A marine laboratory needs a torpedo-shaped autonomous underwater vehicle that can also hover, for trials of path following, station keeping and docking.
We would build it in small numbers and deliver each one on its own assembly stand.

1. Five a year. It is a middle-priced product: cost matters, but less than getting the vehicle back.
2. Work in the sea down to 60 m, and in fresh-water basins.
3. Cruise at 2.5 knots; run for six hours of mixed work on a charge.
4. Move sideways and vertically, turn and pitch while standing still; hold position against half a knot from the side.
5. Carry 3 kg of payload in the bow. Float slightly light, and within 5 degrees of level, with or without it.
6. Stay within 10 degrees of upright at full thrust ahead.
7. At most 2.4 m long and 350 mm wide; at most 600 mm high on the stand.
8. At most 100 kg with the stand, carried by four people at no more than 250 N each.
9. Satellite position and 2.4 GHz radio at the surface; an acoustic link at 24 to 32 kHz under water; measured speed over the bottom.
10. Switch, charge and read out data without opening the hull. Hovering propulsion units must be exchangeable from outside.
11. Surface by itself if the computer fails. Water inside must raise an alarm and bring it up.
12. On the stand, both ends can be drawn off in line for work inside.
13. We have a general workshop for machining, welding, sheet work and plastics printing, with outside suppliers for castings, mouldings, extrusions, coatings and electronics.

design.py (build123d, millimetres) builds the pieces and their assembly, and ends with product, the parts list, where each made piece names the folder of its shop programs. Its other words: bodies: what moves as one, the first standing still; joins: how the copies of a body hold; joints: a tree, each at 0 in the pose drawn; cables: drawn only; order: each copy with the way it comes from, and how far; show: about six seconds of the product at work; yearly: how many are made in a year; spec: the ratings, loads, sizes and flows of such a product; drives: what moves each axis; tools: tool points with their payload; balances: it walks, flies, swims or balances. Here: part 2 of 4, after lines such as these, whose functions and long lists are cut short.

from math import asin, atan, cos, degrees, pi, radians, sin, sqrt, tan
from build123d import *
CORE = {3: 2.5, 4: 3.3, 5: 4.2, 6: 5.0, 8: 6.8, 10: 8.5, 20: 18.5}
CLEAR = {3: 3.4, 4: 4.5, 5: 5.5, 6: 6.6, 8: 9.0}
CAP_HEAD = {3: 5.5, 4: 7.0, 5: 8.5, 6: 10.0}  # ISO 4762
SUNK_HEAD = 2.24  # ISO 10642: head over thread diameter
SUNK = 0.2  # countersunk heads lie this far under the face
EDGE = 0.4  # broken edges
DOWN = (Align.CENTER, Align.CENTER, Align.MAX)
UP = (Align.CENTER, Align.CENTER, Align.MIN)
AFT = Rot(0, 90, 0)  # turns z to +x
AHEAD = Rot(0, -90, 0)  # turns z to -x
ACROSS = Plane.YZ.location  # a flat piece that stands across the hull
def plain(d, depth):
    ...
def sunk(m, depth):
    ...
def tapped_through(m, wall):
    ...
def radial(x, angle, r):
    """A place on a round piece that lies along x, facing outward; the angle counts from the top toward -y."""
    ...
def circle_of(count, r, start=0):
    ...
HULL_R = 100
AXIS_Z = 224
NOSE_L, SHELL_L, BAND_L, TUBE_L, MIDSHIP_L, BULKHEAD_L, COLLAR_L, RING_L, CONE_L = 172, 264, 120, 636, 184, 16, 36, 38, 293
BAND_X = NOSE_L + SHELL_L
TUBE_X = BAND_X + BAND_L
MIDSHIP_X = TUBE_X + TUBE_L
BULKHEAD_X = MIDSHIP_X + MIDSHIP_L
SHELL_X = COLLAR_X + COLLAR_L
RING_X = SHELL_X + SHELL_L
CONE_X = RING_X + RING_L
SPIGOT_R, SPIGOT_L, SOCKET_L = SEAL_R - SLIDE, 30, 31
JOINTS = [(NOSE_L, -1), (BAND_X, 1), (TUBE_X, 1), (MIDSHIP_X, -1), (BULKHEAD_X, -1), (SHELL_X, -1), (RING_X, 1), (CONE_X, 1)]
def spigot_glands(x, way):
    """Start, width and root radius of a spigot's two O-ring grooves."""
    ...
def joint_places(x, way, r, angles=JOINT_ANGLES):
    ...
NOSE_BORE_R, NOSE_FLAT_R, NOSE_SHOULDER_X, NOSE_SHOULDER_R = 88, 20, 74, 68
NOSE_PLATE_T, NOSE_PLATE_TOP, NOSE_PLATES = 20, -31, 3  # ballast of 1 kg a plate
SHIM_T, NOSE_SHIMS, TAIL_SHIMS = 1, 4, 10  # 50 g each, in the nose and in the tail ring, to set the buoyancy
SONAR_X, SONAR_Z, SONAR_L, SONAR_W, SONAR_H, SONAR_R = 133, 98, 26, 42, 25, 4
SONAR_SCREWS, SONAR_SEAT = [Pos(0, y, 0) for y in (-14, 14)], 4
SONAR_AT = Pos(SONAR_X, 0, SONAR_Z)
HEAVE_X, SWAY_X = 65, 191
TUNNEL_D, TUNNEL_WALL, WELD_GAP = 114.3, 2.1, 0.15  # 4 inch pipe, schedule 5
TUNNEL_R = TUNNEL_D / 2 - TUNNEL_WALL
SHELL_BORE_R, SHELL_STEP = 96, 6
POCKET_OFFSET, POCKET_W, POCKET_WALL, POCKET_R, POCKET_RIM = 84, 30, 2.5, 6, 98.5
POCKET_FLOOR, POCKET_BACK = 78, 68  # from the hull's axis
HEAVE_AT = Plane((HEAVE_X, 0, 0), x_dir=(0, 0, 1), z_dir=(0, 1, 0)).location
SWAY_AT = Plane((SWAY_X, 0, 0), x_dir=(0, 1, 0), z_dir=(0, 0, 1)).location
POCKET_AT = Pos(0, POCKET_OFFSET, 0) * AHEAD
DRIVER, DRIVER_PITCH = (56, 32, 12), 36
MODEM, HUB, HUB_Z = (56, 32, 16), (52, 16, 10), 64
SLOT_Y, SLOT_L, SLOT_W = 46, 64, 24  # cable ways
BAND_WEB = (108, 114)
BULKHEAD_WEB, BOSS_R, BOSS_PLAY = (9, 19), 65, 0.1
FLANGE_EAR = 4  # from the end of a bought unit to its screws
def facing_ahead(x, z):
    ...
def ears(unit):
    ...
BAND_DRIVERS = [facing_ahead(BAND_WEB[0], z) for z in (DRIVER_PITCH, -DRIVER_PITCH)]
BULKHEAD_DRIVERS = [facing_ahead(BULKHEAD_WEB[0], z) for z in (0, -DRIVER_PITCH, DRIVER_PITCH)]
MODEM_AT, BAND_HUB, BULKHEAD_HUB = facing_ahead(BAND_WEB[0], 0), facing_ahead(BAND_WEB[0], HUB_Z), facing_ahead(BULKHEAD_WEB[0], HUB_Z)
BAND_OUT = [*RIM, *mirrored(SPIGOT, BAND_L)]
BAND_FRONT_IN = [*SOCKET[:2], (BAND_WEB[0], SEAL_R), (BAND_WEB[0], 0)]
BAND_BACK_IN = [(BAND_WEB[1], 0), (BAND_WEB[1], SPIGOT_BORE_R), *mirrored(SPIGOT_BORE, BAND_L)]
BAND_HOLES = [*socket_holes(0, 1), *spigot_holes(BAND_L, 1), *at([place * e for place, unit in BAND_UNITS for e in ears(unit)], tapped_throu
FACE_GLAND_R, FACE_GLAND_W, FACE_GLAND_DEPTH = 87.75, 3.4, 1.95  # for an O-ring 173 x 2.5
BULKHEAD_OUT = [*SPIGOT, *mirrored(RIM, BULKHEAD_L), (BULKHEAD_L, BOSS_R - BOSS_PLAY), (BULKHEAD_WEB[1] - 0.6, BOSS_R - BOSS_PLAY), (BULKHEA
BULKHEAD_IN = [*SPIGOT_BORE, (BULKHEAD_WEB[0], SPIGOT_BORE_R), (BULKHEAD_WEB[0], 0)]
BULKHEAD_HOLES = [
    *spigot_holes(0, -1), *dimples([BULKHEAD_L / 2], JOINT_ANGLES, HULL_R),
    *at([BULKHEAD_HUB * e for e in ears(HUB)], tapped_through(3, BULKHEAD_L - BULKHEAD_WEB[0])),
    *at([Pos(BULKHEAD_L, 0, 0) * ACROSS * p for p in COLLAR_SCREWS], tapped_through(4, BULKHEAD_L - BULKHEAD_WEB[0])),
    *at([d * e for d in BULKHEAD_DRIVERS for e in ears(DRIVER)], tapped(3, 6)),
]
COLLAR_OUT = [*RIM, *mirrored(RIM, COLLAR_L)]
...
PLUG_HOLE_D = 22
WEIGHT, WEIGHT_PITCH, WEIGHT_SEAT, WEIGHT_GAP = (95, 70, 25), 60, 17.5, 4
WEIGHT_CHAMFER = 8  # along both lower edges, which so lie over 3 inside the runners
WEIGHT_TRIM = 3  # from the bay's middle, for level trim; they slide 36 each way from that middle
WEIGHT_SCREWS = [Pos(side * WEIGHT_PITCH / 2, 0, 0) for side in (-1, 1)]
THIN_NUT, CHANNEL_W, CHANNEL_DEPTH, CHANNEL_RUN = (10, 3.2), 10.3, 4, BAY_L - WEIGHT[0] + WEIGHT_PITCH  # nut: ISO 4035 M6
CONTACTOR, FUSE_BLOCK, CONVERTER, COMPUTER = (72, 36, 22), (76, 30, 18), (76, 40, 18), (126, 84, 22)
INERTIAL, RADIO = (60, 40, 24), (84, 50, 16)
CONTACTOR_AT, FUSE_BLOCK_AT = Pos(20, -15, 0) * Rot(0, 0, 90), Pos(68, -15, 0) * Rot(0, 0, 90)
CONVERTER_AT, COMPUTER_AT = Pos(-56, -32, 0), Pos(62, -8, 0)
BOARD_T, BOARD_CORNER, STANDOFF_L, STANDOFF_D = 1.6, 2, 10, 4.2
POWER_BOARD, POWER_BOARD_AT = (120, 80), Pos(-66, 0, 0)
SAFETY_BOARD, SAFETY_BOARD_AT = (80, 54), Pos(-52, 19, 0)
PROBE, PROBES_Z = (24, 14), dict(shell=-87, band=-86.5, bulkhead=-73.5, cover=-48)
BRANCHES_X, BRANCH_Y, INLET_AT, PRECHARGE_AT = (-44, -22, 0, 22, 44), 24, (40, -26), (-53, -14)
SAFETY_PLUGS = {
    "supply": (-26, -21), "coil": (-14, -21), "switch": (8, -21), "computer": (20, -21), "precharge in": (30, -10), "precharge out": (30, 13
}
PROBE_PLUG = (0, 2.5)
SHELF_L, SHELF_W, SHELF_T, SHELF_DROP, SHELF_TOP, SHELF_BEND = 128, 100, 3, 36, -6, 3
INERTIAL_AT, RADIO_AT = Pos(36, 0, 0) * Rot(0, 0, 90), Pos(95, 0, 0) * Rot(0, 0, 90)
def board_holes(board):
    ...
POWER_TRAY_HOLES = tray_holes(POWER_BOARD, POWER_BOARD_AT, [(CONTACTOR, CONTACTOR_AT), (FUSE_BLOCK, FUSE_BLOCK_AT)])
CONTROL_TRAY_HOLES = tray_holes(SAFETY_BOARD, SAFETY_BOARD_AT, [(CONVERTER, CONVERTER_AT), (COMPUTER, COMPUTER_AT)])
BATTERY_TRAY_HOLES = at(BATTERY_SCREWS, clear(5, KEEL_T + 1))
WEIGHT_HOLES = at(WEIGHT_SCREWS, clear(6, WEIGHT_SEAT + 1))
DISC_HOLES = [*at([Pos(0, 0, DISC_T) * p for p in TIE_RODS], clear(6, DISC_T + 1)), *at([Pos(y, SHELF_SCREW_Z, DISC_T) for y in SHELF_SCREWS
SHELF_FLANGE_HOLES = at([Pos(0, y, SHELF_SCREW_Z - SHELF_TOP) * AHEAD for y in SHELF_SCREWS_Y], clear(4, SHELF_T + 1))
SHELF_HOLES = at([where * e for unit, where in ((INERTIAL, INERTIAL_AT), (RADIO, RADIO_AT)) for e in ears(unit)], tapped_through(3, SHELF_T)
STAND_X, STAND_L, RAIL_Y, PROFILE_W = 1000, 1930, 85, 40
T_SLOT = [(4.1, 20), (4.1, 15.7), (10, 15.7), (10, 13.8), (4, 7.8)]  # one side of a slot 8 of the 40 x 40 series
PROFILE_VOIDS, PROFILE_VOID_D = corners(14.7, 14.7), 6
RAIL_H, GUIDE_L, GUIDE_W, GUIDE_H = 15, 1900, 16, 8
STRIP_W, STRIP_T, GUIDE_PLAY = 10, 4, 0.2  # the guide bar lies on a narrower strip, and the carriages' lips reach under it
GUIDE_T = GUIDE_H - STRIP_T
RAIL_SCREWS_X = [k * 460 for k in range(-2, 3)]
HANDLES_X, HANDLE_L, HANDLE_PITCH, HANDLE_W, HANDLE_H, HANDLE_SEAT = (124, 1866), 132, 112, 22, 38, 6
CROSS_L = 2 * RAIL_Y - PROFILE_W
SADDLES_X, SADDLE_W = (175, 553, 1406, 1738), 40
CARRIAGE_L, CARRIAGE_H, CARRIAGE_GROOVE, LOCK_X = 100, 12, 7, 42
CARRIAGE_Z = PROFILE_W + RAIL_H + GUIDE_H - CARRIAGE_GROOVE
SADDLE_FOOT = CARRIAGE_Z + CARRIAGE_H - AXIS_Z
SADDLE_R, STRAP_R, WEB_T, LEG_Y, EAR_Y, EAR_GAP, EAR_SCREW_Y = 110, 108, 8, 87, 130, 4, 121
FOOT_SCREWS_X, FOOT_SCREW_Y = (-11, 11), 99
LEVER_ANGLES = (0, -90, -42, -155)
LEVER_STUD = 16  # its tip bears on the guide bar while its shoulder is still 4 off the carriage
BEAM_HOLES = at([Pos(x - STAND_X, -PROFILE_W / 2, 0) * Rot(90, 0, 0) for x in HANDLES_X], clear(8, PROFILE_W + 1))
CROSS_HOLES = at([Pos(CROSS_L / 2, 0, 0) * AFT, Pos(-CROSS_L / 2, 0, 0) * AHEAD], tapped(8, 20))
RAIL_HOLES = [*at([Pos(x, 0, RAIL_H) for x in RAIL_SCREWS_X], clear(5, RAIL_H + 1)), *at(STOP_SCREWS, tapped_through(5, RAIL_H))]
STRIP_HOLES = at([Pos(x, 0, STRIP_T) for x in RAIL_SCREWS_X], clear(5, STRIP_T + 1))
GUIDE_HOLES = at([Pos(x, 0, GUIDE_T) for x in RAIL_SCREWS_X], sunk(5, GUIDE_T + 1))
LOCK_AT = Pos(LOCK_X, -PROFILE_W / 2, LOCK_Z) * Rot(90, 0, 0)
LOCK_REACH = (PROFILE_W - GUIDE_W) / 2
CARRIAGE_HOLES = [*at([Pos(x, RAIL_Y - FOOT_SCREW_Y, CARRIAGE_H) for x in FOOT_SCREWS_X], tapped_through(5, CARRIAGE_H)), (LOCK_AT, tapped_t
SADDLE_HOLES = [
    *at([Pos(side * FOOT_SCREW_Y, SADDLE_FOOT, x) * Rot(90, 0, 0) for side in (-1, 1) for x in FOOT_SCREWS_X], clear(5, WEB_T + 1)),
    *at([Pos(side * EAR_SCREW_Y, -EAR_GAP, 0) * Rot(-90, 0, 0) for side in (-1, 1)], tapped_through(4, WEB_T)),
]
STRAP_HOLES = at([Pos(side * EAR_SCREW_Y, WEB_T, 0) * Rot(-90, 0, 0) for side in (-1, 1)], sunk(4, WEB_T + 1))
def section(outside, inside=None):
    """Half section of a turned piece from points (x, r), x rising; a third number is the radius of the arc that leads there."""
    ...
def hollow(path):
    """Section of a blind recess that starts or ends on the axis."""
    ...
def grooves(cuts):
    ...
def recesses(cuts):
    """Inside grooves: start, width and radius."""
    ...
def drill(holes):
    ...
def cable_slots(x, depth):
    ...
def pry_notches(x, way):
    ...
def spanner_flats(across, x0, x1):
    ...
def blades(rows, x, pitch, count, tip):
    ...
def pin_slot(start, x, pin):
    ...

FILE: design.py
def make_lead_pocket():
    with BuildPart() as pocket:
        with BuildSketch(Plane.XY.offset(POCKET_BACK - POCKET_FLOOR)):
            RectangleRounded(POCKET_W, POCKET_W, POCKET_R)
        extrude(amount=POCKET_RIM - POCKET_BACK)
        with BuildSketch():
            RectangleRounded(POCKET_W - 2 * POCKET_WALL, POCKET_W - 2 * POCKET_WALL, POCKET_R - POCKET_WALL)
        extrude(amount=POCKET_RIM - POCKET_FLOOR, mode=Mode.SUBTRACT)
        drill([(Pos(), tapped_through(10, POCKET_FLOOR - POCKET_BACK))])
    return pocket.part


def make_band():
    with BuildPart() as band:
        revolve(section(BAND_OUT), Axis.X)
        revolve(hollow(BAND_FRONT_IN), Axis.X, mode=Mode.SUBTRACT)
        revolve(hollow(BAND_BACK_IN), Axis.X, mode=Mode.SUBTRACT)
        grooves(spigot_glands(BAND_L, 1))
        pry_notches(BAND_L, 1)
        cable_slots(BAND_WEB[0], BAND_WEB[1] - BAND_WEB[0])
        drill(BAND_HOLES)
    return band.part


def make_main_tube():
    with BuildPart() as tube:
        revolve(section(TUBE_OUT, TUBE_IN), Axis.X)
        drill(TUBE_HOLES)
    return tube.part


def make_mast_section():
    with BuildPart() as midship:
        revolve(section(MIDSHIP_OUT, MIDSHIP_IN), Axis.X)
        with BuildSketch(Plane.YZ.offset(MIDSHIP_STEP)):
            with Locations((0, MIDSHIP_RISE)):
                Circle(MIDSHIP_BAY_R)
        extrude(amount=MIDSHIP_L - MIDSHIP_STEP, mode=Mode.SUBTRACT)
        grooves([*spigot_glands(0, -1), MIDSHIP_SEAM])
        pry_notches(0, -1)
        with Locations(LOG_AT):
            Cylinder(LOG_SEAT_D / 2, LOG_H, align=UP, mode=Mode.SUBTRACT)
        with Locations(ANODE_AT):
            Cylinder(ANODE_SEAT_D / 2, ANODE_H + 1, align=UP, mode=Mode.SUBTRACT)
        drill(MIDSHIP_HOLES)
    return midship.part


def make_pad():
    with BuildPart() as pad:
        with BuildSketch():
            SlotOverall(PAD_L, PAD_W)
        extrude(amount=PAD_FOOT - PAD_TOP - 1)
        with Locations(Pos(0, 0, -PAD_TOP) * AFT):
            Cylinder(HULL_R, 2 * PAD_L, mode=Mode.SUBTRACT)
        with Locations(MAST_AT):
            CounterSinkHole(MAST_SPIGOT_R, MAST_SPIGOT_R + 0.6, counter_sink_angle=60)
        drill(PAD_THREADS + PAD_PEG_HOLES)
    return pad.part


def make_mast():
    with BuildPart() as mast:
        revolve(section(MAST_OUT), Axis.X)
        grooves([MAST_GLAND])
        drill([(Pos(-MAST_SPIGOT_L, 0, 0) * AHEAD, plain(2 * MAST_BORE_R, MAST_SPIGOT_L + MAST_BORE_TOP)), *MAST_HOLES])
    return mast.part


def make_bulkhead():
    with BuildPart() as bulkhead:
        revolve(section(BULKHEAD_OUT), Axis.X)
        revolve(hollow(BULKHEAD_IN), Axis.X, mode=Mode.SUBTRACT)
        grooves(spigot_glands(0, -1))
        pry_notches(0, -1)
        with BuildSketch(Plane.YZ.offset(BULKHEAD_L)):
            Circle(FACE_GLAND_R + FACE_GLAND_W / 2)
            Circle(FACE_GLAND_R - FACE_GLAND_W / 2, mode=Mode.SUBTRACT)
        extrude(amount=-FACE_GLAND_DEPTH, mode=Mode.SUBTRACT)
        cable_slots(BULKHEAD_WEB[0], BULKHEAD_WEB[1] - BULKHEAD_WEB[0])
        drill(BULKHEAD_HOLES)
    return bulkhead.part


def make_collar():
    with BuildPart() as collar:
        revolve(section(COLLAR_OUT, COLLAR_IN), Axis.X)
        drill(COLLAR_HOLES)
    return collar.part


def make_tail_ring():
    with BuildPart() as ring:
        revolve(section(RING_OUT, RING_FRONT_IN + RING_BACK_IN), Axis.X)
        grooves(spigot_glands(RING_L, 1))
        pry_notches(RING_L, 1)
        drill(RING_HOLES)
    return ring.part


# ================================================================ tunnel thruster
def spider_outline():
    with BuildSketch() as outline:
        Circle(POD_R)
        with Locations(*[Rot(0, 0, a) for a in ARM_ANGLES]):
            Rectangle(TUNNEL_R - WELD_GAP, ARM_T, align=(Align.MIN, Align.CENTER))
        fillet([v for v in outline.vertices() if abs(v.Y) > 1e-3 and Vector(v).length < POD_R + 1], MILL_R)
    return outline.sketch


def make_spider():
    with BuildPart() as spider:
        extrude(spider_outline(), SPIDER_L)
        with Locations((0, 0, SPIDER_L)):
            CounterSinkHole(POD_SEAT_R, POD_SEAT_R + EDGE, counter_sink_angle=90)
    return spider.part


def make_pod():
    with BuildPart() as pod:
        revolve(section(POD_OUT, POD_TAIL_IN + POD_NOSE_IN), Axis.X)
        grooves([POD_RELIEF])
        recesses([POD_RECESS])
        drill(POD_HOLES)
    return pod.part


def make_pod_cap():
    with BuildPart() as cap:
        revolve(section(CAP_OUT, CAP_IN), Axis.X)
        grooves([CAP_RELIEF])
        spanner_flats(POD_NUT_FLATS, POD_NOSE, CAP_END)
    return cap.part


def make_pod_nut():
    with BuildPart() as nut:
        revolve(section(NUT_OUT, [(0, POD_THREAD_R), (POD_NUT_L, POD_THREAD_R)]), Axis.X)
        spanner_flats(POD_NUT_FLATS, 0, POD_NUT_L / 2)
    return nut.part


def make_pod_plug():
    with BuildPart() as plug:
        revolve(section(PLUG_OUT), Axis.X)
        grooves([PLUG_RELIEF])
        drill([(Pos(-PLUG_FLANGE, 0, 0) * AHEAD, tapped_through(10, PLUG_FLANGE + THREAD_L)), *PLUG_HOLES])
    return plug.part


def make_pod_shaft():
    with BuildPart() as shaft:
        revolve(section(POD_SHAFT_OUT), Axis.X)
        grooves([POD_SHAFT_RELIEF])
        drill(POD_SHAFT_HOLES)
    return shaft.part


def make_tunnel_propeller():
    with BuildPart() as propeller:
        revolve(section([(PROP_HUB[0], PROP_HUB_R), (PROP_HUB[1], SPINNER_R)]), Axis.X)
        blades(PROP_BLADES, PROP_X, PROP_PITCH, 3, PROP_R)
        with Locations(Pos(PROP_HUB[0], 0, 0) * AFT):
            Cylinder(POD_BEARING[0] / 2 + 0.1, PROP_HUB[1] - PROP_HUB[0], align=UP, mode=Mode.SUBTRACT)
        pin_slot(PROP_HUB[0], POD_PIN_X, POD_PIN)
    return propeller.part


def make_spinner():
    with BuildPart() as spinner:
        revolve(section(SPINNER_OUT), Axis.X)
        with Locations(Pos(SPINNER_L, 0, 0) * AFT):
            Cylinder(SPINNER_PILOT[0] / 2, SPINNER_PILOT[1], align=DOWN, mode=Mode.SUBTRACT)
        with BuildSketch(Plane.YZ.offset(SPINNER_L)):
            RegularPolygon(SPINNER_SOCKET[0] / 2, 6, major_radius=False)
        extrude(amount=-SPINNER_SOCKET[1], mode=Mode.SUBTRACT)
        drill([(AHEAD, SPINNER_HOLE)])
    return spinner.part


# ================================================================ tail
def make_tail_cone():
    with BuildPart() as cone:
        revolve(section(CONE_OUT, CONE_FRONT_IN + CONE_BACK_IN), Axis.X)
        with BuildSketch(*[Plane(radial(PYLON_X, a, PYLON_FLOOR)) for a in STAY_ANGLES]):
            SlotOverall(PYLON_L + 0.2, PYLON_W + 0.2)
        extrude(amount=STAY_R - PYLON_FLOOR, mode=Mode.SUBTRACT)
        drill(CONE_HOLES)
    return cone.part


def foil(r, lead, trail, thickness):
    """A fin's section: an elliptic nose, and two arcs to a rounded trailing edge."""
    crest = lead + FIN_NOSE * (trail - lead)
    with BuildSketch(Plane(FIN_FRAME).offset(r)) as one:
        with BuildLine():
            EllipticalCenterArc((crest, 0), crest - lead, thickness / 2, start_angle=90, arc_size=180)
            for side in (-1, 1):
                TangentArc((crest, side * thickness / 2), (trail, side * FIN_TAIL_T / 2), tangent=(1, 0))
            ThreePointArc((trail, -FIN_TAIL_T / 2), (trail + 0.4 * FIN_TAIL_T, 0), (trail, FIN_TAIL_T / 2))
        make_face()
    return one.sketch


def make_fin():
    with BuildPart() as fin:
        loft([foil(FIN_ROOT_R, *FIN_ROOT), foil(FIN_TIP_R, *FIN_TIP)], ruled=True)
        revolve(FIN_FRAME * section(CONE_OUT), Axis.X.located(FIN_FRAME), mode=Mode.SUBTRACT)
        for x in FIN_SCREWS_X:
            with Locations(FIN_FRAME * Pos(x, 0, FIN_TIP_R)):
                CounterBoreHole(CLEAR[4] / 2, CAP_HEAD[4] / 2 + 0.3, FIN_TIP_R - cone_r(x) - FIN_SEAT)
        with Locations(*[FIN_FRAME * Pos(0, 0, FIN_TIP_R) * p for p in FIN_DIMPLES]):
            Cylinder(1.5, 2, align=DOWN, mode=Mode.SUBTRACT)
        with Locations(FIN_FRAME * Pos(FIN_HOLE)):
            Cylinder(1.5, FIN_ROOT[2], rotation=(90, 0, 0), mode=Mode.SUBTRACT)
    return fin.part


def make_pylon():
    with BuildPart() as pylon:
        with BuildSketch():
            SlotOverall(PYLON_L, PYLON_W)
        extrude(amount=STAY_R - PYLON_FLOOR)
        drill(PYLON_HOLES)
    return pylon.part


def make_stay():
    with BuildPart() as stay:
        Box(DUCT_X - STAY_X, STAY_T, STAY_T, align=(Align.MIN, Align.CENTER, Align.MIN))
        Box(DUCT_X - STAY_X + TONGUE_L, STAY_T, TONGUE_T, align=(Align.MIN, Align.CENTER, Align.MIN))
        fillet(stay.edges().filter_by(Axis.Z).group_by(Axis.X)[0], STAY_NOSE_R)
        with Locations(*[(x - STAY_X, 0, STAY_SEAT) for x in STAY_SCREWS_X]):
            Cylinder(CAP_HEAD[4] / 2 + 0.25, STAY_T, align=UP, mode=Mode.SUBTRACT)
        drill(STAY_HOLES)
    return stay.part


def vane_outline():
    """An elliptic nose, and straight flanks to a blunt trailing edge."""
    crest = VANE_X + FIN_NOSE * (DUCT_L - VANE_X)
    with BuildSketch() as outline:
        with BuildLine():
            EllipticalCenterArc((crest, 0), crest - VANE_X, VANE_T / 2, start_angle=90, arc_size=180)
            Polyline((crest, -VANE_T / 2), (DUCT_L, -BLADE_EDGE / 2), (DUCT_L, BLADE_EDGE / 2), (crest, VANE_T / 2))
        make_face()
    return outline.sketch

def make_vane_ring():
    with BuildPart() as ring:
        revolve(section(VANE_RIM_OUT, VANE_RIM_IN), Axis.X)
        revolve(section([(VANE_X - 1, VANE_HUB[1]), (DUCT_L, VANE_HUB[1])], [(VANE_X - 1, VANE_HUB[0]), (DUCT_L, VANE_HUB[0])]), Axis.X)
        with BuildSketch(*[Plane(radial(0, 360 * k / VANES, VANE_HUB[1] - 1)) for k in range(VANES)]):
            add(vane_outline())
        extrude(amount=VANE_SEAT_R - VANE_HUB[1])
        drill(VANE_RING_HOLES)
    return ring.part


def make_duct():
    with BuildPart() as duct:
        revolve(section(DUCT_OUT, DUCT_IN), Axis.X)
        with BuildSketch(Plane.YZ):
            with PolarLocations(STAY_R + TONGUE_T / 2, len(STAY_ANGLES)):
                SlotOverall(DUCT_POCKET[1], DUCT_POCKET[0], rotation=90)
        extrude(amount=DUCT_POCKET[2], mode=Mode.SUBTRACT)
        drill(DUCT_HOLES)
    return duct.part


def make_motor_housing():
    with BuildPart() as housing:
        revolve(section(HOUSING_OUT, HOUSING_FRONT_IN + HOUSING_BACK_IN), Axis.X)
        grooves(HOUSING_GLANDS)
        recesses([SUMP, WEEP_CHAMBER])
        drill(HOUSING_HOLES)
    return housing.part


def make_motor_cover():
    with BuildPart() as cover:
        revolve(section(COVER_OUT, COVER_IN), Axis.X)
        drill(COVER_HOLES)
    return cover.part


def make_retainer():
    with BuildPart() as retainer:
        with BuildSketch():
            RectangleRounded(RETAINER_W, RETAINER_W, 4)
            Circle(BEARING_SHOULDER_R, mode=Mode.SUBTRACT)
            with Locations(*RETAINER_SCREWS):
                Circle(CLEAR[3] / 2, mode=Mode.SUBTRACT)
        extrude(amount=RETAINER_T)
    return retainer.part


def make_stern_shaft():
    with BuildPart() as shaft:
        revolve(section(STERN_SHAFT_OUT), Axis.X)
        grooves(STERN_SHAFT_GROOVES)
        drill(STERN_SHAFT_HOLES)
    return shaft.part


def make_stern_propeller():
    with BuildPart() as propeller:
        revolve(section([(SCREW_HUB[0], SCREW_HUB_R[0]), (SCREW_HUB[1], SCREW_HUB_R[1], -250)]), Axis.X)
        blades(SCREW_BLADES, SCREW_X, SCREW_PITCH, 4, SCREW_R)
        with Locations(Pos(SCREW_HUB[0], 0, 0) * AFT):
            Cylinder(STERN_BEARING[0] / 2 + 0.15, SCREW_HUB[1] - SCREW_HUB[0], align=UP, mode=Mode.SUBTRACT)
        pin_slot(SCREW_HUB[0], STERN_PIN_X, STERN_PIN)
    return propeller.part


# ================================================================ rack
def disc_outline():
    with BuildSketch() as window:
        Circle(WINDOW_R)
        with Locations((0, WINDOW_Z)):
            Rectangle(2 * WINDOW_R, WINDOW_R, align=(Align.CENTER, Align.MIN), mode=Mode.INTERSECT)
        fillet(window.vertices(), 6)
    with BuildSketch() as outline:
        Circle(DISC_R)
        add(window.sketch, mode=Mode.SUBTRACT)
        with Locations((0, -DISC_R)):
            SlotOverall(2 * (DISC_R - BILGE_R), BILGE_W, rotation=90, mode=Mode.SUBTRACT)
        for top, thickness in zip(TRAY_TOPS, (KEEL_T, TRAY_T)):
            with Locations(*[(side * y, top - thickness / 2) for side in (-1, 1) for y in TABS_Y]):
                Rectangle(TAB_W + 2 * TAB_PLAY, thickness + TAB_PLAY, mode=Mode.SUBTRACT)
    return outline.sketch


def make_rack_disc():
    with BuildPart() as disc:
        extrude(disc_outline(), DISC_T)
        drill(DISC_HOLES)
    return disc.part


def tray_outline(plug_side=0, width=TRAY_W):
    with BuildSketch() as outline:
        Rectangle(BAY_L - 2 * TAB_PLAY, width)
        with Locations(*[(side * BAY_L / 2, side * y) for side in (-1, 1) for y in TABS_Y]):
            Rectangle(2 * (DISC_T - TAB_PLAY), TAB_W)
        if plug_side:
            with Locations((plug_side * BATTERY_PLUG_X, 0)):
                Circle(PLUG_HOLE_D / 2, mode=Mode.SUBTRACT)
    return outline.sketch


def make_battery_tray():
    with BuildPart() as tray:
        extrude(tray_outline(width=KEEL_W), -KEEL_T)
        for width, depth in ((CHANNEL_W, CHANNEL_DEPTH), (CLEAR[6], KEEL_T)):
            with BuildSketch():
                SlotCenterToCenter(CHANNEL_RUN, width)
            extrude(amount=-depth, mode=Mode.SUBTRACT)
        drill(BATTERY_TRAY_HOLES)
    return tray.part


def make_power_tray():
    with BuildPart() as tray:
        extrude(tray_outline(1), -TRAY_T)
        drill(POWER_TRAY_HOLES)
    return tray.part


def make_control_tray():
    with BuildPart() as tray:
        extrude(tray_outline(-1), -TRAY_T)
        drill(CONTROL_TRAY_HOLES)
    return tray.part


def make_sensor_shelf():
    with BuildPart() as shelf:
        with BuildSketch(Plane.XZ) as side:
            Polygon((0, 0), (0, -SHELF_DROP), (SHELF_T, -SHELF_DROP), (SHELF_T, -SHELF_T), (SHELF_L, -SHELF_T), (SHELF_L, 0), align=None)
            fillet(side.vertices().sort_by_distance((SHELF_T, -SHELF_T))[0], SHELF_BEND)
            fillet(side.vertices().sort_by_distance((-SHELF_T, SHELF_T))[0], SHELF_BEND + SHELF_T)
        extrude(amount=SHELF_W / 2, both=True)
        drill(SHELF_HOLES + SHELF_FLANGE_HOLES)
    return shelf.part


def sawn_tube(outside, wall, length):
    with BuildPart() as tube:
        with BuildSketch():
            Circle(outside / 2)
            Circle(outside / 2 - wall, mode=Mode.SUBTRACT)
        extrude(amount=length)
    return tube.part


def make_spacer():
    return sawn_tube(*SPACER, BAY_L)


def make_runner():
    return sawn_tube(*RUNNER, BAY_L - 2 * RUNNER_PLAY)


def make_trim_weight():
    with BuildPart() as weight:
        Box(*WEIGHT, align=DOWN)
        chamfer(weight.edges().filter_by(Axis.X).group_by(Axis.Z)[0], WEIGHT_CHAMFER)
        with Locations(*[Pos(0, 0, -WEIGHT_SEAT) * p for p in WEIGHT_SCREWS]):
            Cylinder(CAP_HEAD[6] / 2 + 0.5, WEIGHT[2], align=DOWN, mode=Mode.SUBTRACT)
        drill(WEIGHT_HOLES)
    return weight.part


def bare_board(size, holes):
    with BuildPart() as board:
        with BuildSketch():
            RectangleRounded(*size, BOARD_CORNER)
            for place in holes:
                with Locations(place):
                    Circle(1.6, mode=Mode.SUBTRACT)
        extrude(amount=BOARD_T)
    return board.part


def make_power_board():
    return bare_board(POWER_BOARD, board_holes(POWER_BOARD))


def make_safety_board():
    return bare_board(SAFETY_BOARD, board_holes(SAFETY_BOARD))


def make_leak_probe():
    return bare_board(PROBE, [])


# ================================================================ stand
def profile_outline():
    """Corners of the 40 x 40 slotted profile, counter-clockwise."""
    half = PROFILE_W / 2
    side = [(half, half - 2), (half - 2, half), *T_SLOT, *[(-u, v) for u, v in reversed(T_SLOT)]]
    return [(u * c - v * s, u * s + v * c) for c, s in ((1, 0), (0, 1), (-1, 0), (0, -1)) for u, v in side]


def slotted_profile(length, holes):
    with BuildPart() as profile:
        with BuildSketch(Plane.YZ):
            Polygon(*profile_outline(), align=None)
            Circle(CORE[8] / 2, mode=Mode.SUBTRACT)
            with Locations(*PROFILE_VOIDS):
                Circle(PROFILE_VOID_D / 2, mode=Mode.SUBTRACT)
        extrude(amount=length / 2, both=True)
        drill(holes)
    return profile.part


def make_beam():
    return slotted_profile(STAND_L, BEAM_HOLES)


def make_cross_beam():
    return slotted_profile(CROSS_L, CROSS_HOLES)


def make_rail():
    with BuildPart() as rail:
        Box(STAND_L, PROFILE_W, RAIL_H, align=UP)
        drill(RAIL_HOLES)
    return rail.part


def make_guide_strip():
    with BuildPart() as strip:
        Box(GUIDE_L, STRIP_W, STRIP_T, align=UP)
        drill(STRIP_HOLES)
    return strip.part


def make_guide_bar():
    with BuildPart() as guide:
        Box(GUIDE_L, GUIDE_W, GUIDE_T, align=UP)
        drill(GUIDE_HOLES)
    return guide.part


def make_carriage():
    with BuildPart() as carriage:
        Box(CARRIAGE_L, PROFILE_W, CARRIAGE_H, align=UP)
        Box(CARRIAGE_L, STRIP_W + 4 * GUIDE_PLAY, CARRIAGE_GROOVE, align=UP, mode=Mode.SUBTRACT)
        with Locations((0, 0, CARRIAGE_GROOVE)):
            Box(CARRIAGE_L, GUIDE_W + GUIDE_PLAY, GUIDE_T + GUIDE_PLAY, align=DOWN, mode=Mode.SUBTRACT)
        drill(CARRIAGE_HOLES)
    return carriage.part


def round_inside_corners(outline):
    """The cutter's radius in every inside corner."""
    face = outline.faces()[0]
    ring = [Vector(0.3, 0).rotate(Axis.Z, a) for a in range(5, 360, 30)]
    fillet([v for v in outline.vertices() if sum(face.is_inside(Vector(v) + step) for step in ring) > 6], MILL_R)


def saddle_outline():
    with BuildSketch() as outline:
        Circle(SADDLE_R)
        with Locations((0, -EAR_GAP)):
            Rectangle(2 * EAR_Y, WEB_T, align=(Align.CENTER, Align.MAX))
        with Locations((0, SADDLE_FOOT)):
            Rectangle(2 * RAIL_Y + PROFILE_W, WEB_T, align=(Align.CENTER, Align.MIN))
            with GridLocations(LEG_Y - WEB_T / 2, 0, 3, 1):
                Rectangle(WEB_T, -SADDLE_FOOT - HULL_R / 2, align=(Align.CENTER, Align.MIN))
        Circle(HULL_R, mode=Mode.SUBTRACT)
        with Locations((0, -EAR_GAP)):
            Rectangle(2 * EAR_Y, 2 * SADDLE_R, align=(Align.CENTER, Align.MIN), mode=Mode.SUBTRACT)
        round_inside_corners(outline)
    return outline.sketch


def make_saddle():
    with BuildPart() as saddle:
        extrude(saddle_outline(), SADDLE_W / 2, both=True)
        drill(SADDLE_HOLES)
    return saddle.part


def strap_outline():
    with BuildSketch() as outline:
        Circle(STRAP_R)
        Rectangle(2 * EAR_Y, WEB_T, align=(Align.CENTER, Align.MIN))
        Circle(HULL_R, mode=Mode.SUBTRACT)
        Rectangle(2 * EAR_Y, 2 * STRAP_R, align=(Align.CENTER, Align.MAX), mode=Mode.SUBTRACT)
        round_inside_corners(outline)
    return outline.sketch


def make_strap():
    with BuildPart() as strap:
        extrude(strap_outline(), SADDLE_W / 2, both=True)
        drill(STRAP_HOLES)
    return strap.part


# ================================================================ bought parts
def hexagon(across, z0, z1, mode=Mode.ADD):
    with BuildSketch(Plane.XY.offset(z0)) as six:
        RegularPolygon(across / 2, 6, major_radius=False)
    extrude(six.sketch, z1 - z0, mode=mode)


def upright(outside, inside=None, mode=Mode.ADD):
    """Revolves points (z, r) about z."""
    revolve(AHEAD * section(outside, inside), Axis.Z, mode=mode)


def shank(m, length):
    return [(-length, 0.4 * m), (0.1 * m - length, m / 2)]


def make_cap_screw(m, length):
    with BuildPart() as screw:
        upright([*shank(m, length), (0, m / 2), (0, CAP_HEAD[m] / 2), (0.9 * m, CAP_HEAD[m] / 2), (m, 0.45 * CAP_HEAD[m])])
        hexagon({3: 2.5, 4: 3, 5: 4, 6: 5}[m], 0.45 * m, m, Mode.SUBTRACT)
    return screw.part


def make_sunk_screw(m, length):
    with BuildPart() as screw:
        upright([*shank(m, length), ((1 - SUNK_HEAD) * m / 2, m / 2), (0, SUNK_HEAD * m / 2)])
        hexagon({4: 2.5, 5: 3}[m], -0.44 * m, 0, Mode.SUBTRACT)
    return screw.part


def make_button_screw(m, length):
    with BuildPart() as screw:
        upright([*shank(m, length), (0, m / 2), (0, 0.875 * m), (0.08 * m, 0.875 * m), (0.55 * m, 0.4 * m, 0.9 * m)])
        hexagon(5, 0.22 * m, 0.55 * m, Mode.SUBTRACT)
    return screw.part


def make_lock_nut(m, across, body, height):
    with BuildPart() as nut:
        hexagon(across, 0, body)
        upright([(body, 0.47 * across), (height, 0.4 * across)])
        Cylinder(m / 2, height, align=UP, mode=Mode.SUBTRACT)
    return nut.part


def make_thin_nut():
    with BuildPart() as nut:
        hexagon(THIN_NUT[0], 0, THIN_NUT[1])
        Cylinder(3, THIN_NUT[1], align=UP, mode=Mode.SUBTRACT)
    return nut.part


def make_bearing_nut():
    face, outside, height = BEARING_NUT
    with BuildPart() as nut:
        upright([(0, face / 2), (1, outside / 2), (height - 2, outside / 2), (height, face / 2)], [(0, STERN_BEARING[0] / 2), (height, STERN_BEARING[0] / 2)])
        with PolarLocations(outside / 2, 4):
            Box(3, 3, height, align=UP, mode=Mode.SUBTRACT)
    return nut.part


def make_sleeve(bore, outside, length):
    """Washers, standoffs, pins, rods, bearing rings, stators, rotors and seal rings."""
    with BuildPart() as sleeve:
        upright([(0, outside / 2), (length, outside / 2)], [(0, bore / 2), (length, bore / 2)])
    return sleeve.part


def make_tie_rod():
    with BuildPart() as rod:
        upright([*shank(6, TIE_ROD_L), (0, 3)])
    return rod.part


def make_bearing_rings(bore, outside, width):
    split = bore + 0.32 * (outside - bore)
    return make_sleeve(bore, split, width), make_sleeve(split + 0.6, outside, width)


def make_o_ring(bore, cord):
    with BuildPart() as ring:
        Torus((bore + cord) / 2, cord / 2)
    return ring.part


def make_circlip():
    with BuildPart() as clip:
        with BuildSketch():
            with Locations((-0.4, 0)):
                Circle(CLIP_D / 2 + 1.4)
            with Locations((7, -2), (7, 2)):
                Circle(1.5)
                Circle(0.85, mode=Mode.SUBTRACT)
            Circle(CLIP_D / 2, mode=Mode.SUBTRACT)
            Rectangle(CLIP_D, 1.2, align=(Align.MIN, Align.CENTER), mode=Mode.SUBTRACT)
        extrude(amount=CLIP_T)
    return clip.part


def face_gland(r, width, depth):
    upright([(0, r + width / 2), (depth, r + width / 2)], [(0, r - width / 2), (depth, r - width / 2)], Mode.SUBTRACT)


def hull_fitting(crown, m=10, across=16, collar=5, gland=SMALL_GLAND, stem_l=STEM_L):
    with BuildPart() as fitting:
        upright([*shank(m, stem_l), (0, m / 2)])
        hexagon(across, 0, collar)
        upright([(collar, crown[0][1]), *crown])
        face_gland(*gland)
    return fitting.part


def make_penetrator():
    return hull_fitting([(PENETRATOR_H, PENETRATOR_R)], stem_l=PENETRATOR_STEM)


def make_lead_plug():
    with BuildPart() as plug:
        upright([(6, LEAD_PLUG_R), (LEAD_PLUG_TOP - 1, LEAD_PLUG_R), (LEAD_PLUG_TOP, LEAD_PLUG_R - 1)])
        Cylinder(PENETRATOR_R, PENETRATOR_H, align=UP, mode=Mode.SUBTRACT)
    return plug.part


def make_lead_gland():
    """A body, and the cap nut that squeezes its insert on the lead."""
    with BuildPart() as gland:
        upright([*shank(10, PENETRATOR_STEM), (PENETRATOR_H - 2, 5), (PENETRATOR_H - 2, 6), (PENETRATOR_H, 4.5)])
        hexagon(16, 0, 4)
        hexagon(13, 6, PENETRATOR_H - 2)
        Cylinder(3.1, 4 * PENETRATOR_H, mode=Mode.SUBTRACT)
    return gland.part


def make_switch():
    return hull_fitting([(8, 5), (8, 8), (20, 8), (22, 6, 2)])


def make_depth_cell():
    return hull_fitting([(17, 6.5), (19, 4.5, 2)])


def make_vent_plug():
    """A relief valve: the bore leads to a sprung poppet in the head, which opens to four ports."""
    with BuildPart() as plug:
        upright([*shank(10, STEM_L), (0, 5), (0, 8), (6.5, 8), (7, 7.5)])
        face_gland(*SMALL_GLAND)
        hexagon(5, 3.5, 7, Mode.SUBTRACT)
        Cylinder(3, STEM_L, align=DOWN, mode=Mode.SUBTRACT)
        with Locations(*[p * Pos(0, 0, 4) * AFT for p in circle_of(4, 5)]):
            Cylinder(1.6, 4, align=UP, mode=Mode.SUBTRACT)
    return plug.part


SERVICE_GLAND, LOG_GLAND = (13, 2.6, 1.55), (16, 2.6, 1.55)  # for O-rings 24 x 2 and 30 x 2


def make_service_connector():
    return hull_fitting([(11, 13), (11, 15), (20, 15), (20, 14), (22, 14), (22, 15), (33, 15), (39, 12)], m=20, across=30, collar=8, gland=SERVICE_GLAND)


def make_transducer():
    with BuildPart() as block:
        with BuildSketch():
            RectangleRounded(SONAR_L, SONAR_W, SONAR_R)
        extrude(amount=SONAR_H)
        fillet(block.edges().group_by(Axis.Z)[-1], 2)
        with Locations(*[Pos(0, 0, SONAR_H) * p for p in SONAR_SCREWS]):
            CounterBoreHole(CLEAR[3] / 2, 3, SONAR_H - SONAR_SEAT)
        face_gland(*SMALL_GLAND)
    return block.part


def make_doppler_log():
    with BuildPart() as log:
        upright([(0, LOG_D / 2), (LOG_H - 3, LOG_D / 2), (LOG_H, LOG_D / 2 - 3, 3)])
        with Locations(*[Pos(0, 0, LOG_H) * p for p in LOG_SCREWS]):
            CounterBoreHole(CLEAR[4] / 2, 3.8, LOG_H - LOG_SEAT)
        with Locations(*[Pos(0, 0, LOG_H) * p for p in circle_of(4, 19)]):
            Cylinder(11, 1, align=DOWN, mode=Mode.SUBTRACT)
        face_gland(*LOG_GLAND)
    return log.part


def make_anode():
    with BuildPart() as anode:
        upright([(0, ANODE_D / 2), (ANODE_H - 3, ANODE_D / 2), (ANODE_H, ANODE_D / 2 - 3, 3)])
        drill([(Pos(0, 0, ANODE_H), sunk(4, ANODE_H + 1))])
    return anode.part


def make_earth_tab():
    with BuildPart() as tab:
        with BuildSketch():
            Circle(EARTH_TAB_EYE)
            Rectangle(EARTH_TAB_RUN, EARTH_TAB_W, align=(Align.MIN, Align.CENTER))
            Circle(CLEAR[4] / 2, mode=Mode.SUBTRACT)
        extrude(amount=EARTH_TAB_T)
        with Locations((EARTH_TAB_RUN, 0, 0)):
            Box(EARTH_TAB_T, EARTH_TAB_W, EARTH_TAB_H, align=UP)
    return tab.part


def make_nut_anode():
    with BuildPart() as nut:
        upright([(0, SCREW_HUB_R[1] - 1), (3, SCREW_HUB_R[1] - 1), (18, 11, 40)])
        hexagon(17, 18, 26)
        Cylinder(5, STERN_THREAD + 4, align=UP, mode=Mode.SUBTRACT)
    return nut.part


# Sockets on top of each bought unit: x, y and diameter
SOCKET_H, UNIT_FLANGE = 3, 2
DRIVER_SOCKETS = {"power": (-12, 0, 10), "motor": (12, 0, 10), "bus in": (0, 9, 6), "bus out": (0, -9, 6)}
CONTACTOR_SOCKETS = {"in": (-15, 0, 12), "out": (17, 0, 12), "coil": (1, -11, 6)}
FUSE_SOCKETS = {"battery 1": (10, 2, 11), "battery 2": (22, 2, 11), "out": (-15, 0, 11), "converter": (-3, -8, 7), "precharge": (-3, 9, 7), "charge": (-25, -8, 7)}
CONVERTER_SOCKETS = {"in": (-20, 4, 7), "safety": (0, -6, 6), "computer": (20, 4, 7), "remote": (6, 12, 6)}
COMPUTER_SOCKETS = {
    "supply": (-46, -20, 7), "safety": (-46, 6, 6), "fore bus": (-30, -32, 6), "modem": (-14, -36, 6), "aft bus": (44, -26, 6),
    "depth": (44, -18, 6), "log": (44, -10, 6), "inertial": (44, -2, 6), "service": (44, 8, 7), "radio": (44, 18, 6),
}
MODEM_SOCKETS = {"data": (12, 0, 7), "transducer": (-12, 0, 7)}
HUB_SOCKETS = {name: (9 * k - 13.5, 0, 6) for k, name in enumerate(("trunk", 1, 2, 3))}
INERTIAL_SOCKETS = {"data": (-10, 0, 8)}
RADIO_SOCKETS = {"data": (10, 12, 8), "antenna": (0, -16, 6)}


def make_unit(size, sockets):
    """A cased electronic unit on a base plate with two ears."""
    with BuildPart() as unit:
        with BuildSketch():
            RectangleRounded(*size[:2], 3)
            with Locations(*ears(size)):
                Circle(CLEAR[3] / 2, mode=Mode.SUBTRACT)
        extrude(amount=UNIT_FLANGE)
        with BuildSketch():
            RectangleRounded(size[0] - 4 * FLANGE_EAR, size[1], 2)
        extrude(amount=size[2])
        for x, y, d in sockets.values():
            with Locations((x, y, size[2])):
                Cylinder(d / 2, SOCKET_H, align=UP)
    return unit.part


def make_battery():
    with BuildPart() as battery:
        with BuildSketch():
            RectangleRounded(*BATTERY[:2], 6)
        extrude(amount=BATTERY[2])
        with Locations((BATTERY_PLUG_X, 0, BATTERY[2])):
            Cylinder(7, SOCKET_H, align=UP)
        with Locations(*BATTERY_SCREWS):
            Cylinder(2.5, 10, align=UP, mode=Mode.SUBTRACT)
    return battery.part


SLOT_NUT = (T_SLOT[1][1] - 5, T_SLOT[1][1] + 3)  # its faces, from the profile's middle


def make_slot_nut():
    with BuildPart() as nut:
        with BuildSketch(Plane.YZ):
            lip = T_SLOT[1][1]
            half = [(5.5, SLOT_NUT[0]), (7, lip - 3), (7, lip), (3.9, lip), (3.9, SLOT_NUT[1])]
            Polygon(*half, *[(-u, v) for u, v in reversed(half)], align=None)
        extrude(amount=10, both=True)
        Cylinder(2.5, PROFILE_W, mode=Mode.SUBTRACT)
    return nut.part


def make_handle():
    with BuildPart() as handle:
        with BuildSketch(Plane.XZ) as bow:
            Rectangle(HANDLE_L, HANDLE_H, align=(Align.CENTER, Align.MIN))
            fillet(bow.vertices().group_by(Axis.Y)[-1], 18)
            RectangleRounded(2 * HANDLE_PITCH - HANDLE_L, 2 * (HANDLE_H - 10), 9, mode=Mode.SUBTRACT)
        extrude(amount=HANDLE_W / 2, both=True)
        with Locations(*[(side * HANDLE_PITCH / 2, 0, HANDLE_H) for side in (-1, 1)]):
            CounterBoreHole(CLEAR[5] / 2, 4.75, HANDLE_H - HANDLE_SEAT)
    return handle.part


def make_clamp_lever():
    with BuildPart() as lever:
        shoulder = LEVER_STUD - LOCK_REACH
        upright([*shank(5, LOCK_REACH), (shoulder, 2.5), (shoulder, 5), (8, 5), (8, 7), (20, 7), (22, 5)])
        with BuildSketch(Plane.YZ):
            Polygon((0, 11), (0, 20), (-50, 30), (-52, 25), align=None)
        extrude(amount=5, both=True)
        upright([(22, 3.5), (23.5, 2, 2)])  # the screw that holds the handle on its spring
        hexagon(2.5, 21.5, 23.5, Mode.SUBTRACT)
    return lever.part


# ================================================================ places
HULL = Pos(0, 0, AXIS_Z)


def station(x):
    return HULL * Pos(x, 0, 0)


def each(frames, places):
    return [frame * place for frame in frames for place in places]


def along(x):
    """A bought part's z along the x of a turned piece."""
    return Pos(x, 0, 0) * AFT


def lift(z):
    return Pos(0, 0, z)


SHELLS = [station(BAND_X) * Rot(0, 0, 180), station(SHELL_X)]
THRUSTERS = [SHELLS[0] * SWAY_AT, SHELLS[0] * HEAVE_AT, SHELLS[1] * HEAVE_AT, SHELLS[1] * SWAY_AT]
THRUSTER_NAMES = ["fore sway", "fore heave", "aft heave", "aft sway"]
ROTORS = [thruster * Rot(angle, 0, 0) for thruster, angle in zip(THRUSTERS, (-50, 0, 0, -15))]
POCKETS = each(THRUSTERS, [POCKET_AT * lift(POCKET_FLOOR)])
LEAD_GLANDS = each(THRUSTERS, [Pos(POD_TAIL - PLUG_FLANGE, 0, 0) * AHEAD])
TUBES = [station(TUBE_X), station(MIDSHIP_X) * Rot(0, 0, 180)]
NOSE_STACK, TAIL_STACK = station(NOSE_SHOULDER_X) * ACROSS, station(RING_X + RING_SEAT_X) * ACROSS
SHIMS = [*[NOSE_STACK * lift(NOSE_PLATES * NOSE_PLATE_T + k * SHIM_T) for k in range(NOSE_SHIMS)], *[TAIL_STACK * lift(k * SHIM_T) for k in range(TAIL_SHIMS)]]
PAD = station(MIDSHIP_X) * PAD_AT
MAST = PAD * MAST_AT * AHEAD
LOG = station(MIDSHIP_X) * LOG_AT
SMALL_RINGS = each([*POCKETS, *each([PAD], SMALL_PORTS), HULL * SONAR_AT], [lift(SMALL_GLAND[2] / 2)])
HULL_RINGS = [station(x + width / 2) * AFT for seam, way in JOINTS for x, width, _ in spigot_glands(seam, way)]
SCREWED_JOINTS = {"Joint screw": (0, 2, 3, 4, 5, 7), "Ring screw": (1, 6)}  # in orange and in black sockets
JOINT_SCREWS = {name: [HULL * place * lift(-SUNK) for j in joints for place in joint_places(*JOINTS[j], HULL_R)] for name, joints in SCREWED_JOINTS.items()}
TAIL = station(CONE_X)
MOTOR = TAIL * Pos(MOTOR_X, 0, 0)
STERN_ROTOR_AT = MOTOR * Rot(60, 0, 0)
COVER_FACE = MOTOR * facing_ahead(-COVER_T, 0)
EARTH_TABS = [COVER_FACE * COVER_EARTH, station(RING_X) * RING_EARTH_AT]
FIN_SCREWS = [TAIL * radial(x, a, cone_r(x) + FIN_SEAT) for a in FIN_ANGLES for x in FIN_SCREWS_X]
STAY_SCREWS = [TAIL * radial(x, a, STAY_R + STAY_SEAT) for a in STAY_ANGLES for x in STAY_SCREWS_X]
DUCT = TAIL * Pos(DUCT_X, 0, 0)
DUCT_SCREWS = [DUCT * place * lift(-SUNK) for place in TONGUE_PLACES + VANE_PLACES]
DRIVERS = each([station(BAND_X)], BAND_DRIVERS) + each([station(BULKHEAD_X)], BULKHEAD_DRIVERS)

HUBS, MODEM_PLACE = [station(BAND_X) * BAND_HUB, station(BULKHEAD_X) * BULKHEAD_HUB], station(BAND_X) * MODEM_AT
SHELL_PROBES = each(SHELLS, [facing_ahead(SHELL_L - SHELL_STEP, PROBES_Z["shell"])])
PROBES = [  # one in each bilge, with the piece that it is bonded to: bow, band, main tube, mast section, aft section and, combs up, under the stern motor's drain
    (SHELL_PROBES[0], "Thruster shell-1"), (station(BAND_X) * facing_ahead(BAND_WEB[0], PROBES_Z["band"]), "Band-1"), (station(TUBE_X + SPIGOT_L) * lift(PROBES_Z["band"]) * ACROSS, "Band-1"),
    (station(BULKHEAD_X) * facing_ahead(BULKHEAD_WEB[0], PROBES_Z["bulkhead"]), "Bulkhead-1"), (SHELL_PROBES[1], "Thruster shell-2"),
    (MOTOR * facing_ahead(-COVER_T, PROBES_Z["cover"]) * Rot(0, 0, 180), "Motor cover-1"),
]
LOW_TRAYS = [station(BAYS_X[0]) * lift(TRAY_TOPS[0]) * Rot(0, 0, 180), station(BAYS_X[1]) * lift(TRAY_TOPS[0])]
WEIGHTS = [station(x + WEIGHT_TRIM + side * (WEIGHT[0] + WEIGHT_GAP) / 2) * lift(TRAY_TOPS[0] - KEEL_T) for x in BAYS_X for side in (1, -1)]
CONTROL_TRAY, POWER_TRAY = (station(x) * lift(TRAY_TOPS[1]) for x in BAYS_X)
SHELF = station(DISCS_X[0] + DISC_T) * lift(SHELF_TOP)
STANDOFFS = each([CONTROL_TRAY * SAFETY_BOARD_AT * lift(-TRAY_T)], board_holes(SAFETY_BOARD)) + each([POWER_TRAY * POWER_BOARD_AT * lift(-TRAY_T)], board_holes(POWER_BOARD))
SAFETY, POWER = CONTROL_TRAY * SAFETY_BOARD_AT * lift(STANDOFF_L - TRAY_T), POWER_TRAY * POWER_BOARD_AT * lift(STANDOFF_L - TRAY_T)
UNITS = {
    "Converter": (CONTROL_TRAY * CONVERTER_AT, CONVERTER, CONVERTER_SOCKETS),
    "Computer": (CONTROL_TRAY * COMPUTER_AT, COMPUTER, COMPUTER_SOCKETS),
    "Contactor": (POWER_TRAY * CONTACTOR_AT, CONTACTOR, CONTACTOR_SOCKETS),
    "Fuse block": (POWER_TRAY * FUSE_BLOCK_AT, FUSE_BLOCK, FUSE_SOCKETS),
    "Inertial unit": (SHELF * INERTIAL_AT, INERTIAL, INERTIAL_SOCKETS),
    "Radio": (SHELF * RADIO_AT, RADIO, RADIO_SOCKETS),
}
UNIT_SCREWS = [place * ear * lift(UNIT_FLANGE) for place, size, _ in UNITS.values() for ear in ears(size)]
WEB_UNITS = [*[(place, DRIVER) for place in DRIVERS], (MODEM_PLACE, MODEM), *[(place, HUB) for place in HUBS]]
DRIVER_SCREWS = [place * ear * lift(UNIT_FLANGE) for place, size in WEB_UNITS for ear in ears(size)]
ANTENNA_L = 140
BEAMS = [Pos(STAND_X, side * RAIL_Y, PROFILE_W / 2) for side in (-1, 1)]
HANDLES = [Pos(x, side * (RAIL_Y + PROFILE_W / 2), PROFILE_W / 2) * Rot(-90 * side, 0, 0) for side in (-1, 1) for x in HANDLES_X]
HANDLE_FEET = each(HANDLES, [Pos(side * HANDLE_PITCH / 2, 0, 0) for side in (-1, 1)])
RAIL_NUTS = each(BEAMS, [Pos(x, 0, 0) for x in RAIL_SCREWS_X])
SADDLES = [station(x) * ACROSS for x in SADDLES_X]
STRAPS = [SADDLES[0], SADDLES[-1]]


def carriages(stations):
    return [Pos(x, 0, CARRIAGE_Z) * Rot(0, 0, turn) * Pos(0, -RAIL_Y, 0) for x in stations for turn in (0, 180)]


END_CARRIAGES, MIDDLE_CARRIAGES = carriages(SADDLES_X[::3]), carriages(SADDLES_X[1:3])
LEVERS = [carriage * LOCK_AT * Rot(0, 0, angle) for carriage, angle in zip(END_CARRIAGES, LEVER_ANGLES)]
FOOT_SCREWS = [Pos(x + dx, side * FOOT_SCREW_Y, AXIS_Z + SADDLE_FOOT + WEB_T) for x in SADDLES_X for side in (-1, 1) for dx in FOOT_SCREWS_X]


# ================================================================ cables
BEND = 3.3  # least bend radius, in diameters


def lead(d, finish, *points):
    """A cable along straight runs with round corners; a corner given as (point, radius) is wider than the least."""
    marks = [p if isinstance(p, tuple) else (p, BEND * d) for p in points]
    runs = [(b[0] - a[0]).normalized() for a, b in zip(marks, marks[1:])]
    way = [(marks[0][0], runs[0])]
    for (corner, radius), before, after in zip(marks[1:], runs, runs[1:]):
        reach = radius * tan(radians(before.get_angle(after)) / 2)
        way += [(corner - before * reach, before), (corner + after * reach, after)]
    way.append((marks[-1][0], runs[-1]))
    way = [w for w, last in zip(way, [None, *way]) if last is None or (w[0] - last[0]).length > 1.5]
    return {"d": d, "finish": finish, "through": [["hull", list(p), list(v)] for p, v in way]}


def spot(frame, x=0, y=0, z=0):
    return (frame * Pos(x, y, z)).position


def hull_points(*points):
    return [spot(HULL, *p) for p in points]


def socket(unit, name):
    place, size, sockets = UNITS[unit]
    return spot(place, *sockets[name][:2], size[2] + SOCKET_H)


def driver_socket(k, name, out=0):
    return spot(DRIVERS[k], *DRIVER_SOCKETS[name][:2], DRIVER[2] + SOCKET_H + out)


def modem_socket(name, out=0):
    return spot(MODEM_PLACE, *MODEM_SOCKETS[name][:2], MODEM[2] + SOCKET_H + out)


def hub_socket(k, name, out=0):
    return spot(HUBS[k], *HUB_SOCKETS[name][:2], HUB[2] + SOCKET_H + out)


def earth_blade(k, out=0):
    return spot(EARTH_TABS[k], EARTH_TAB_RUN, 0, EARTH_TAB_H + out)


def safety_plug(name):
    return spot(SAFETY, *SAFETY_PLUGS[name], BOARD_T)


def over(point, z):
    """The point straight over or under another, at a height from the hull's axis."""
    return Vector(point.X, point.Y, AXIS_Z + z)


def hop(d, finish, a, b, z, *via):
    return lead(d, finish, a, over(a, z), *hull_points(*via), over(b, z), b)


def thruster_leads(k, finish, loop, radii, driver):
    """One jacketed lead from the stator through the gland and the loop outside to its plug, and one from penetrator to driver."""
    frame, shell = THRUSTERS[k], SHELLS[k // 2]
    pocket = -POCKET_FLOOR
    in_pod = [spot(frame, *p) for p in ((POD_STATOR_X, POD_LEAD_Y), (POD_LEAD_BENDS[0], POD_LEAD_Y), (POD_LEAD_BENDS[1], 0))]
    inside = [spot(frame, pocket + PENETRATOR_STEM, POCKET_OFFSET), spot(frame, 20 - POCKET_BACK, POCKET_OFFSET)]
    if THRUSTER_NAMES[k].endswith("sway"):
        inside += [spot(shell, *p) for p in ((SWAY_X - POCKET_OFFSET, -52, 36), (HEAVE_X + 5, -72, 36), (15, -58, 16))]
        slot = 0
    else:
        inside += [spot(shell, *p) for p in ((110, -55, -48), (HEAVE_X, -70, -42), (15, -56, -26))]
        slot = -18
    turn = driver_socket(driver, "motor", 17)
    if shell is SHELLS[1]:
        inside += hull_points((SHELL_X - 22, -SLOT_Y, slot), (turn.X, -SLOT_Y, slot))
    return [
        lead(LEAD_D, finish, *in_pod, (spot(frame, -loop), radii[0]), (spot(frame, -loop, POCKET_OFFSET), radii[1]), spot(frame, pocket - LEAD_PLUG_TOP, POCKET_OFFSET)),
        lead(5, "black rubber", *inside, turn, driver_socket(driver, "motor")),
    ]


def fore_branch(branch, driver, lane, slot):
    plug, turn = spot(POWER, BRANCHES_X[branch], BRANCH_Y, BOARD_T), driver_socket(driver, "power", 17)
    drop = DISCS_X[2] - 26
    return lead(5, "red rubber", plug, over(plug, 62), *hull_points((drop, lane, 62), (drop, SLOT_Y, slot), (turn.X, SLOT_Y, slot)), turn, driver_socket(driver, "power"))


def aft_branch(branch, driver, d, y, z):
    plug = spot(POWER, BRANCHES_X[branch], BRANCH_Y, BOARD_T)
    return lead(d, "red rubber", plug, over(plug, z), *hull_points((plug.X + 40, y, z), (MIDSHIP_X + 110, y, z)), driver_socket(driver, "power", 30), driver_socket(driver, "power"))


def bus_link(a, b):
    return lead(2.5, "blue rubber", driver_socket(a, "bus out"), driver_socket(a, "bus out", 10), driver_socket(b, "bus in", 10), driver_socket(b, "bus in"))


def probe_lead(k, port, *via):
    """From a probe to the hub on the nearer web."""
    place, hub = PROBES[k][0], k // 3
    return lead(2, "white rubber", spot(place, *PROBE_PLUG, BOARD_T), spot(place, *PROBE_PLUG, 14), *hull_points(*via), hub_socket(hub, port, 14), hub_socket(hub, port))


def probe_trunk(hub, name, *via):
    plug = safety_plug(name)
    return lead(3, "white rubber", hub_socket(hub, "trunk"), hub_socket(hub, "trunk", 14), *hull_points(*via), over(plug, 52), plug)


def to_pad(d, finish, start, z, port, *via):
    stem = spot(PAD * port, z=-STEM_L)
    return lead(d, finish, start, over(start, z), *hull_points(*via), over(stem, 56), stem)
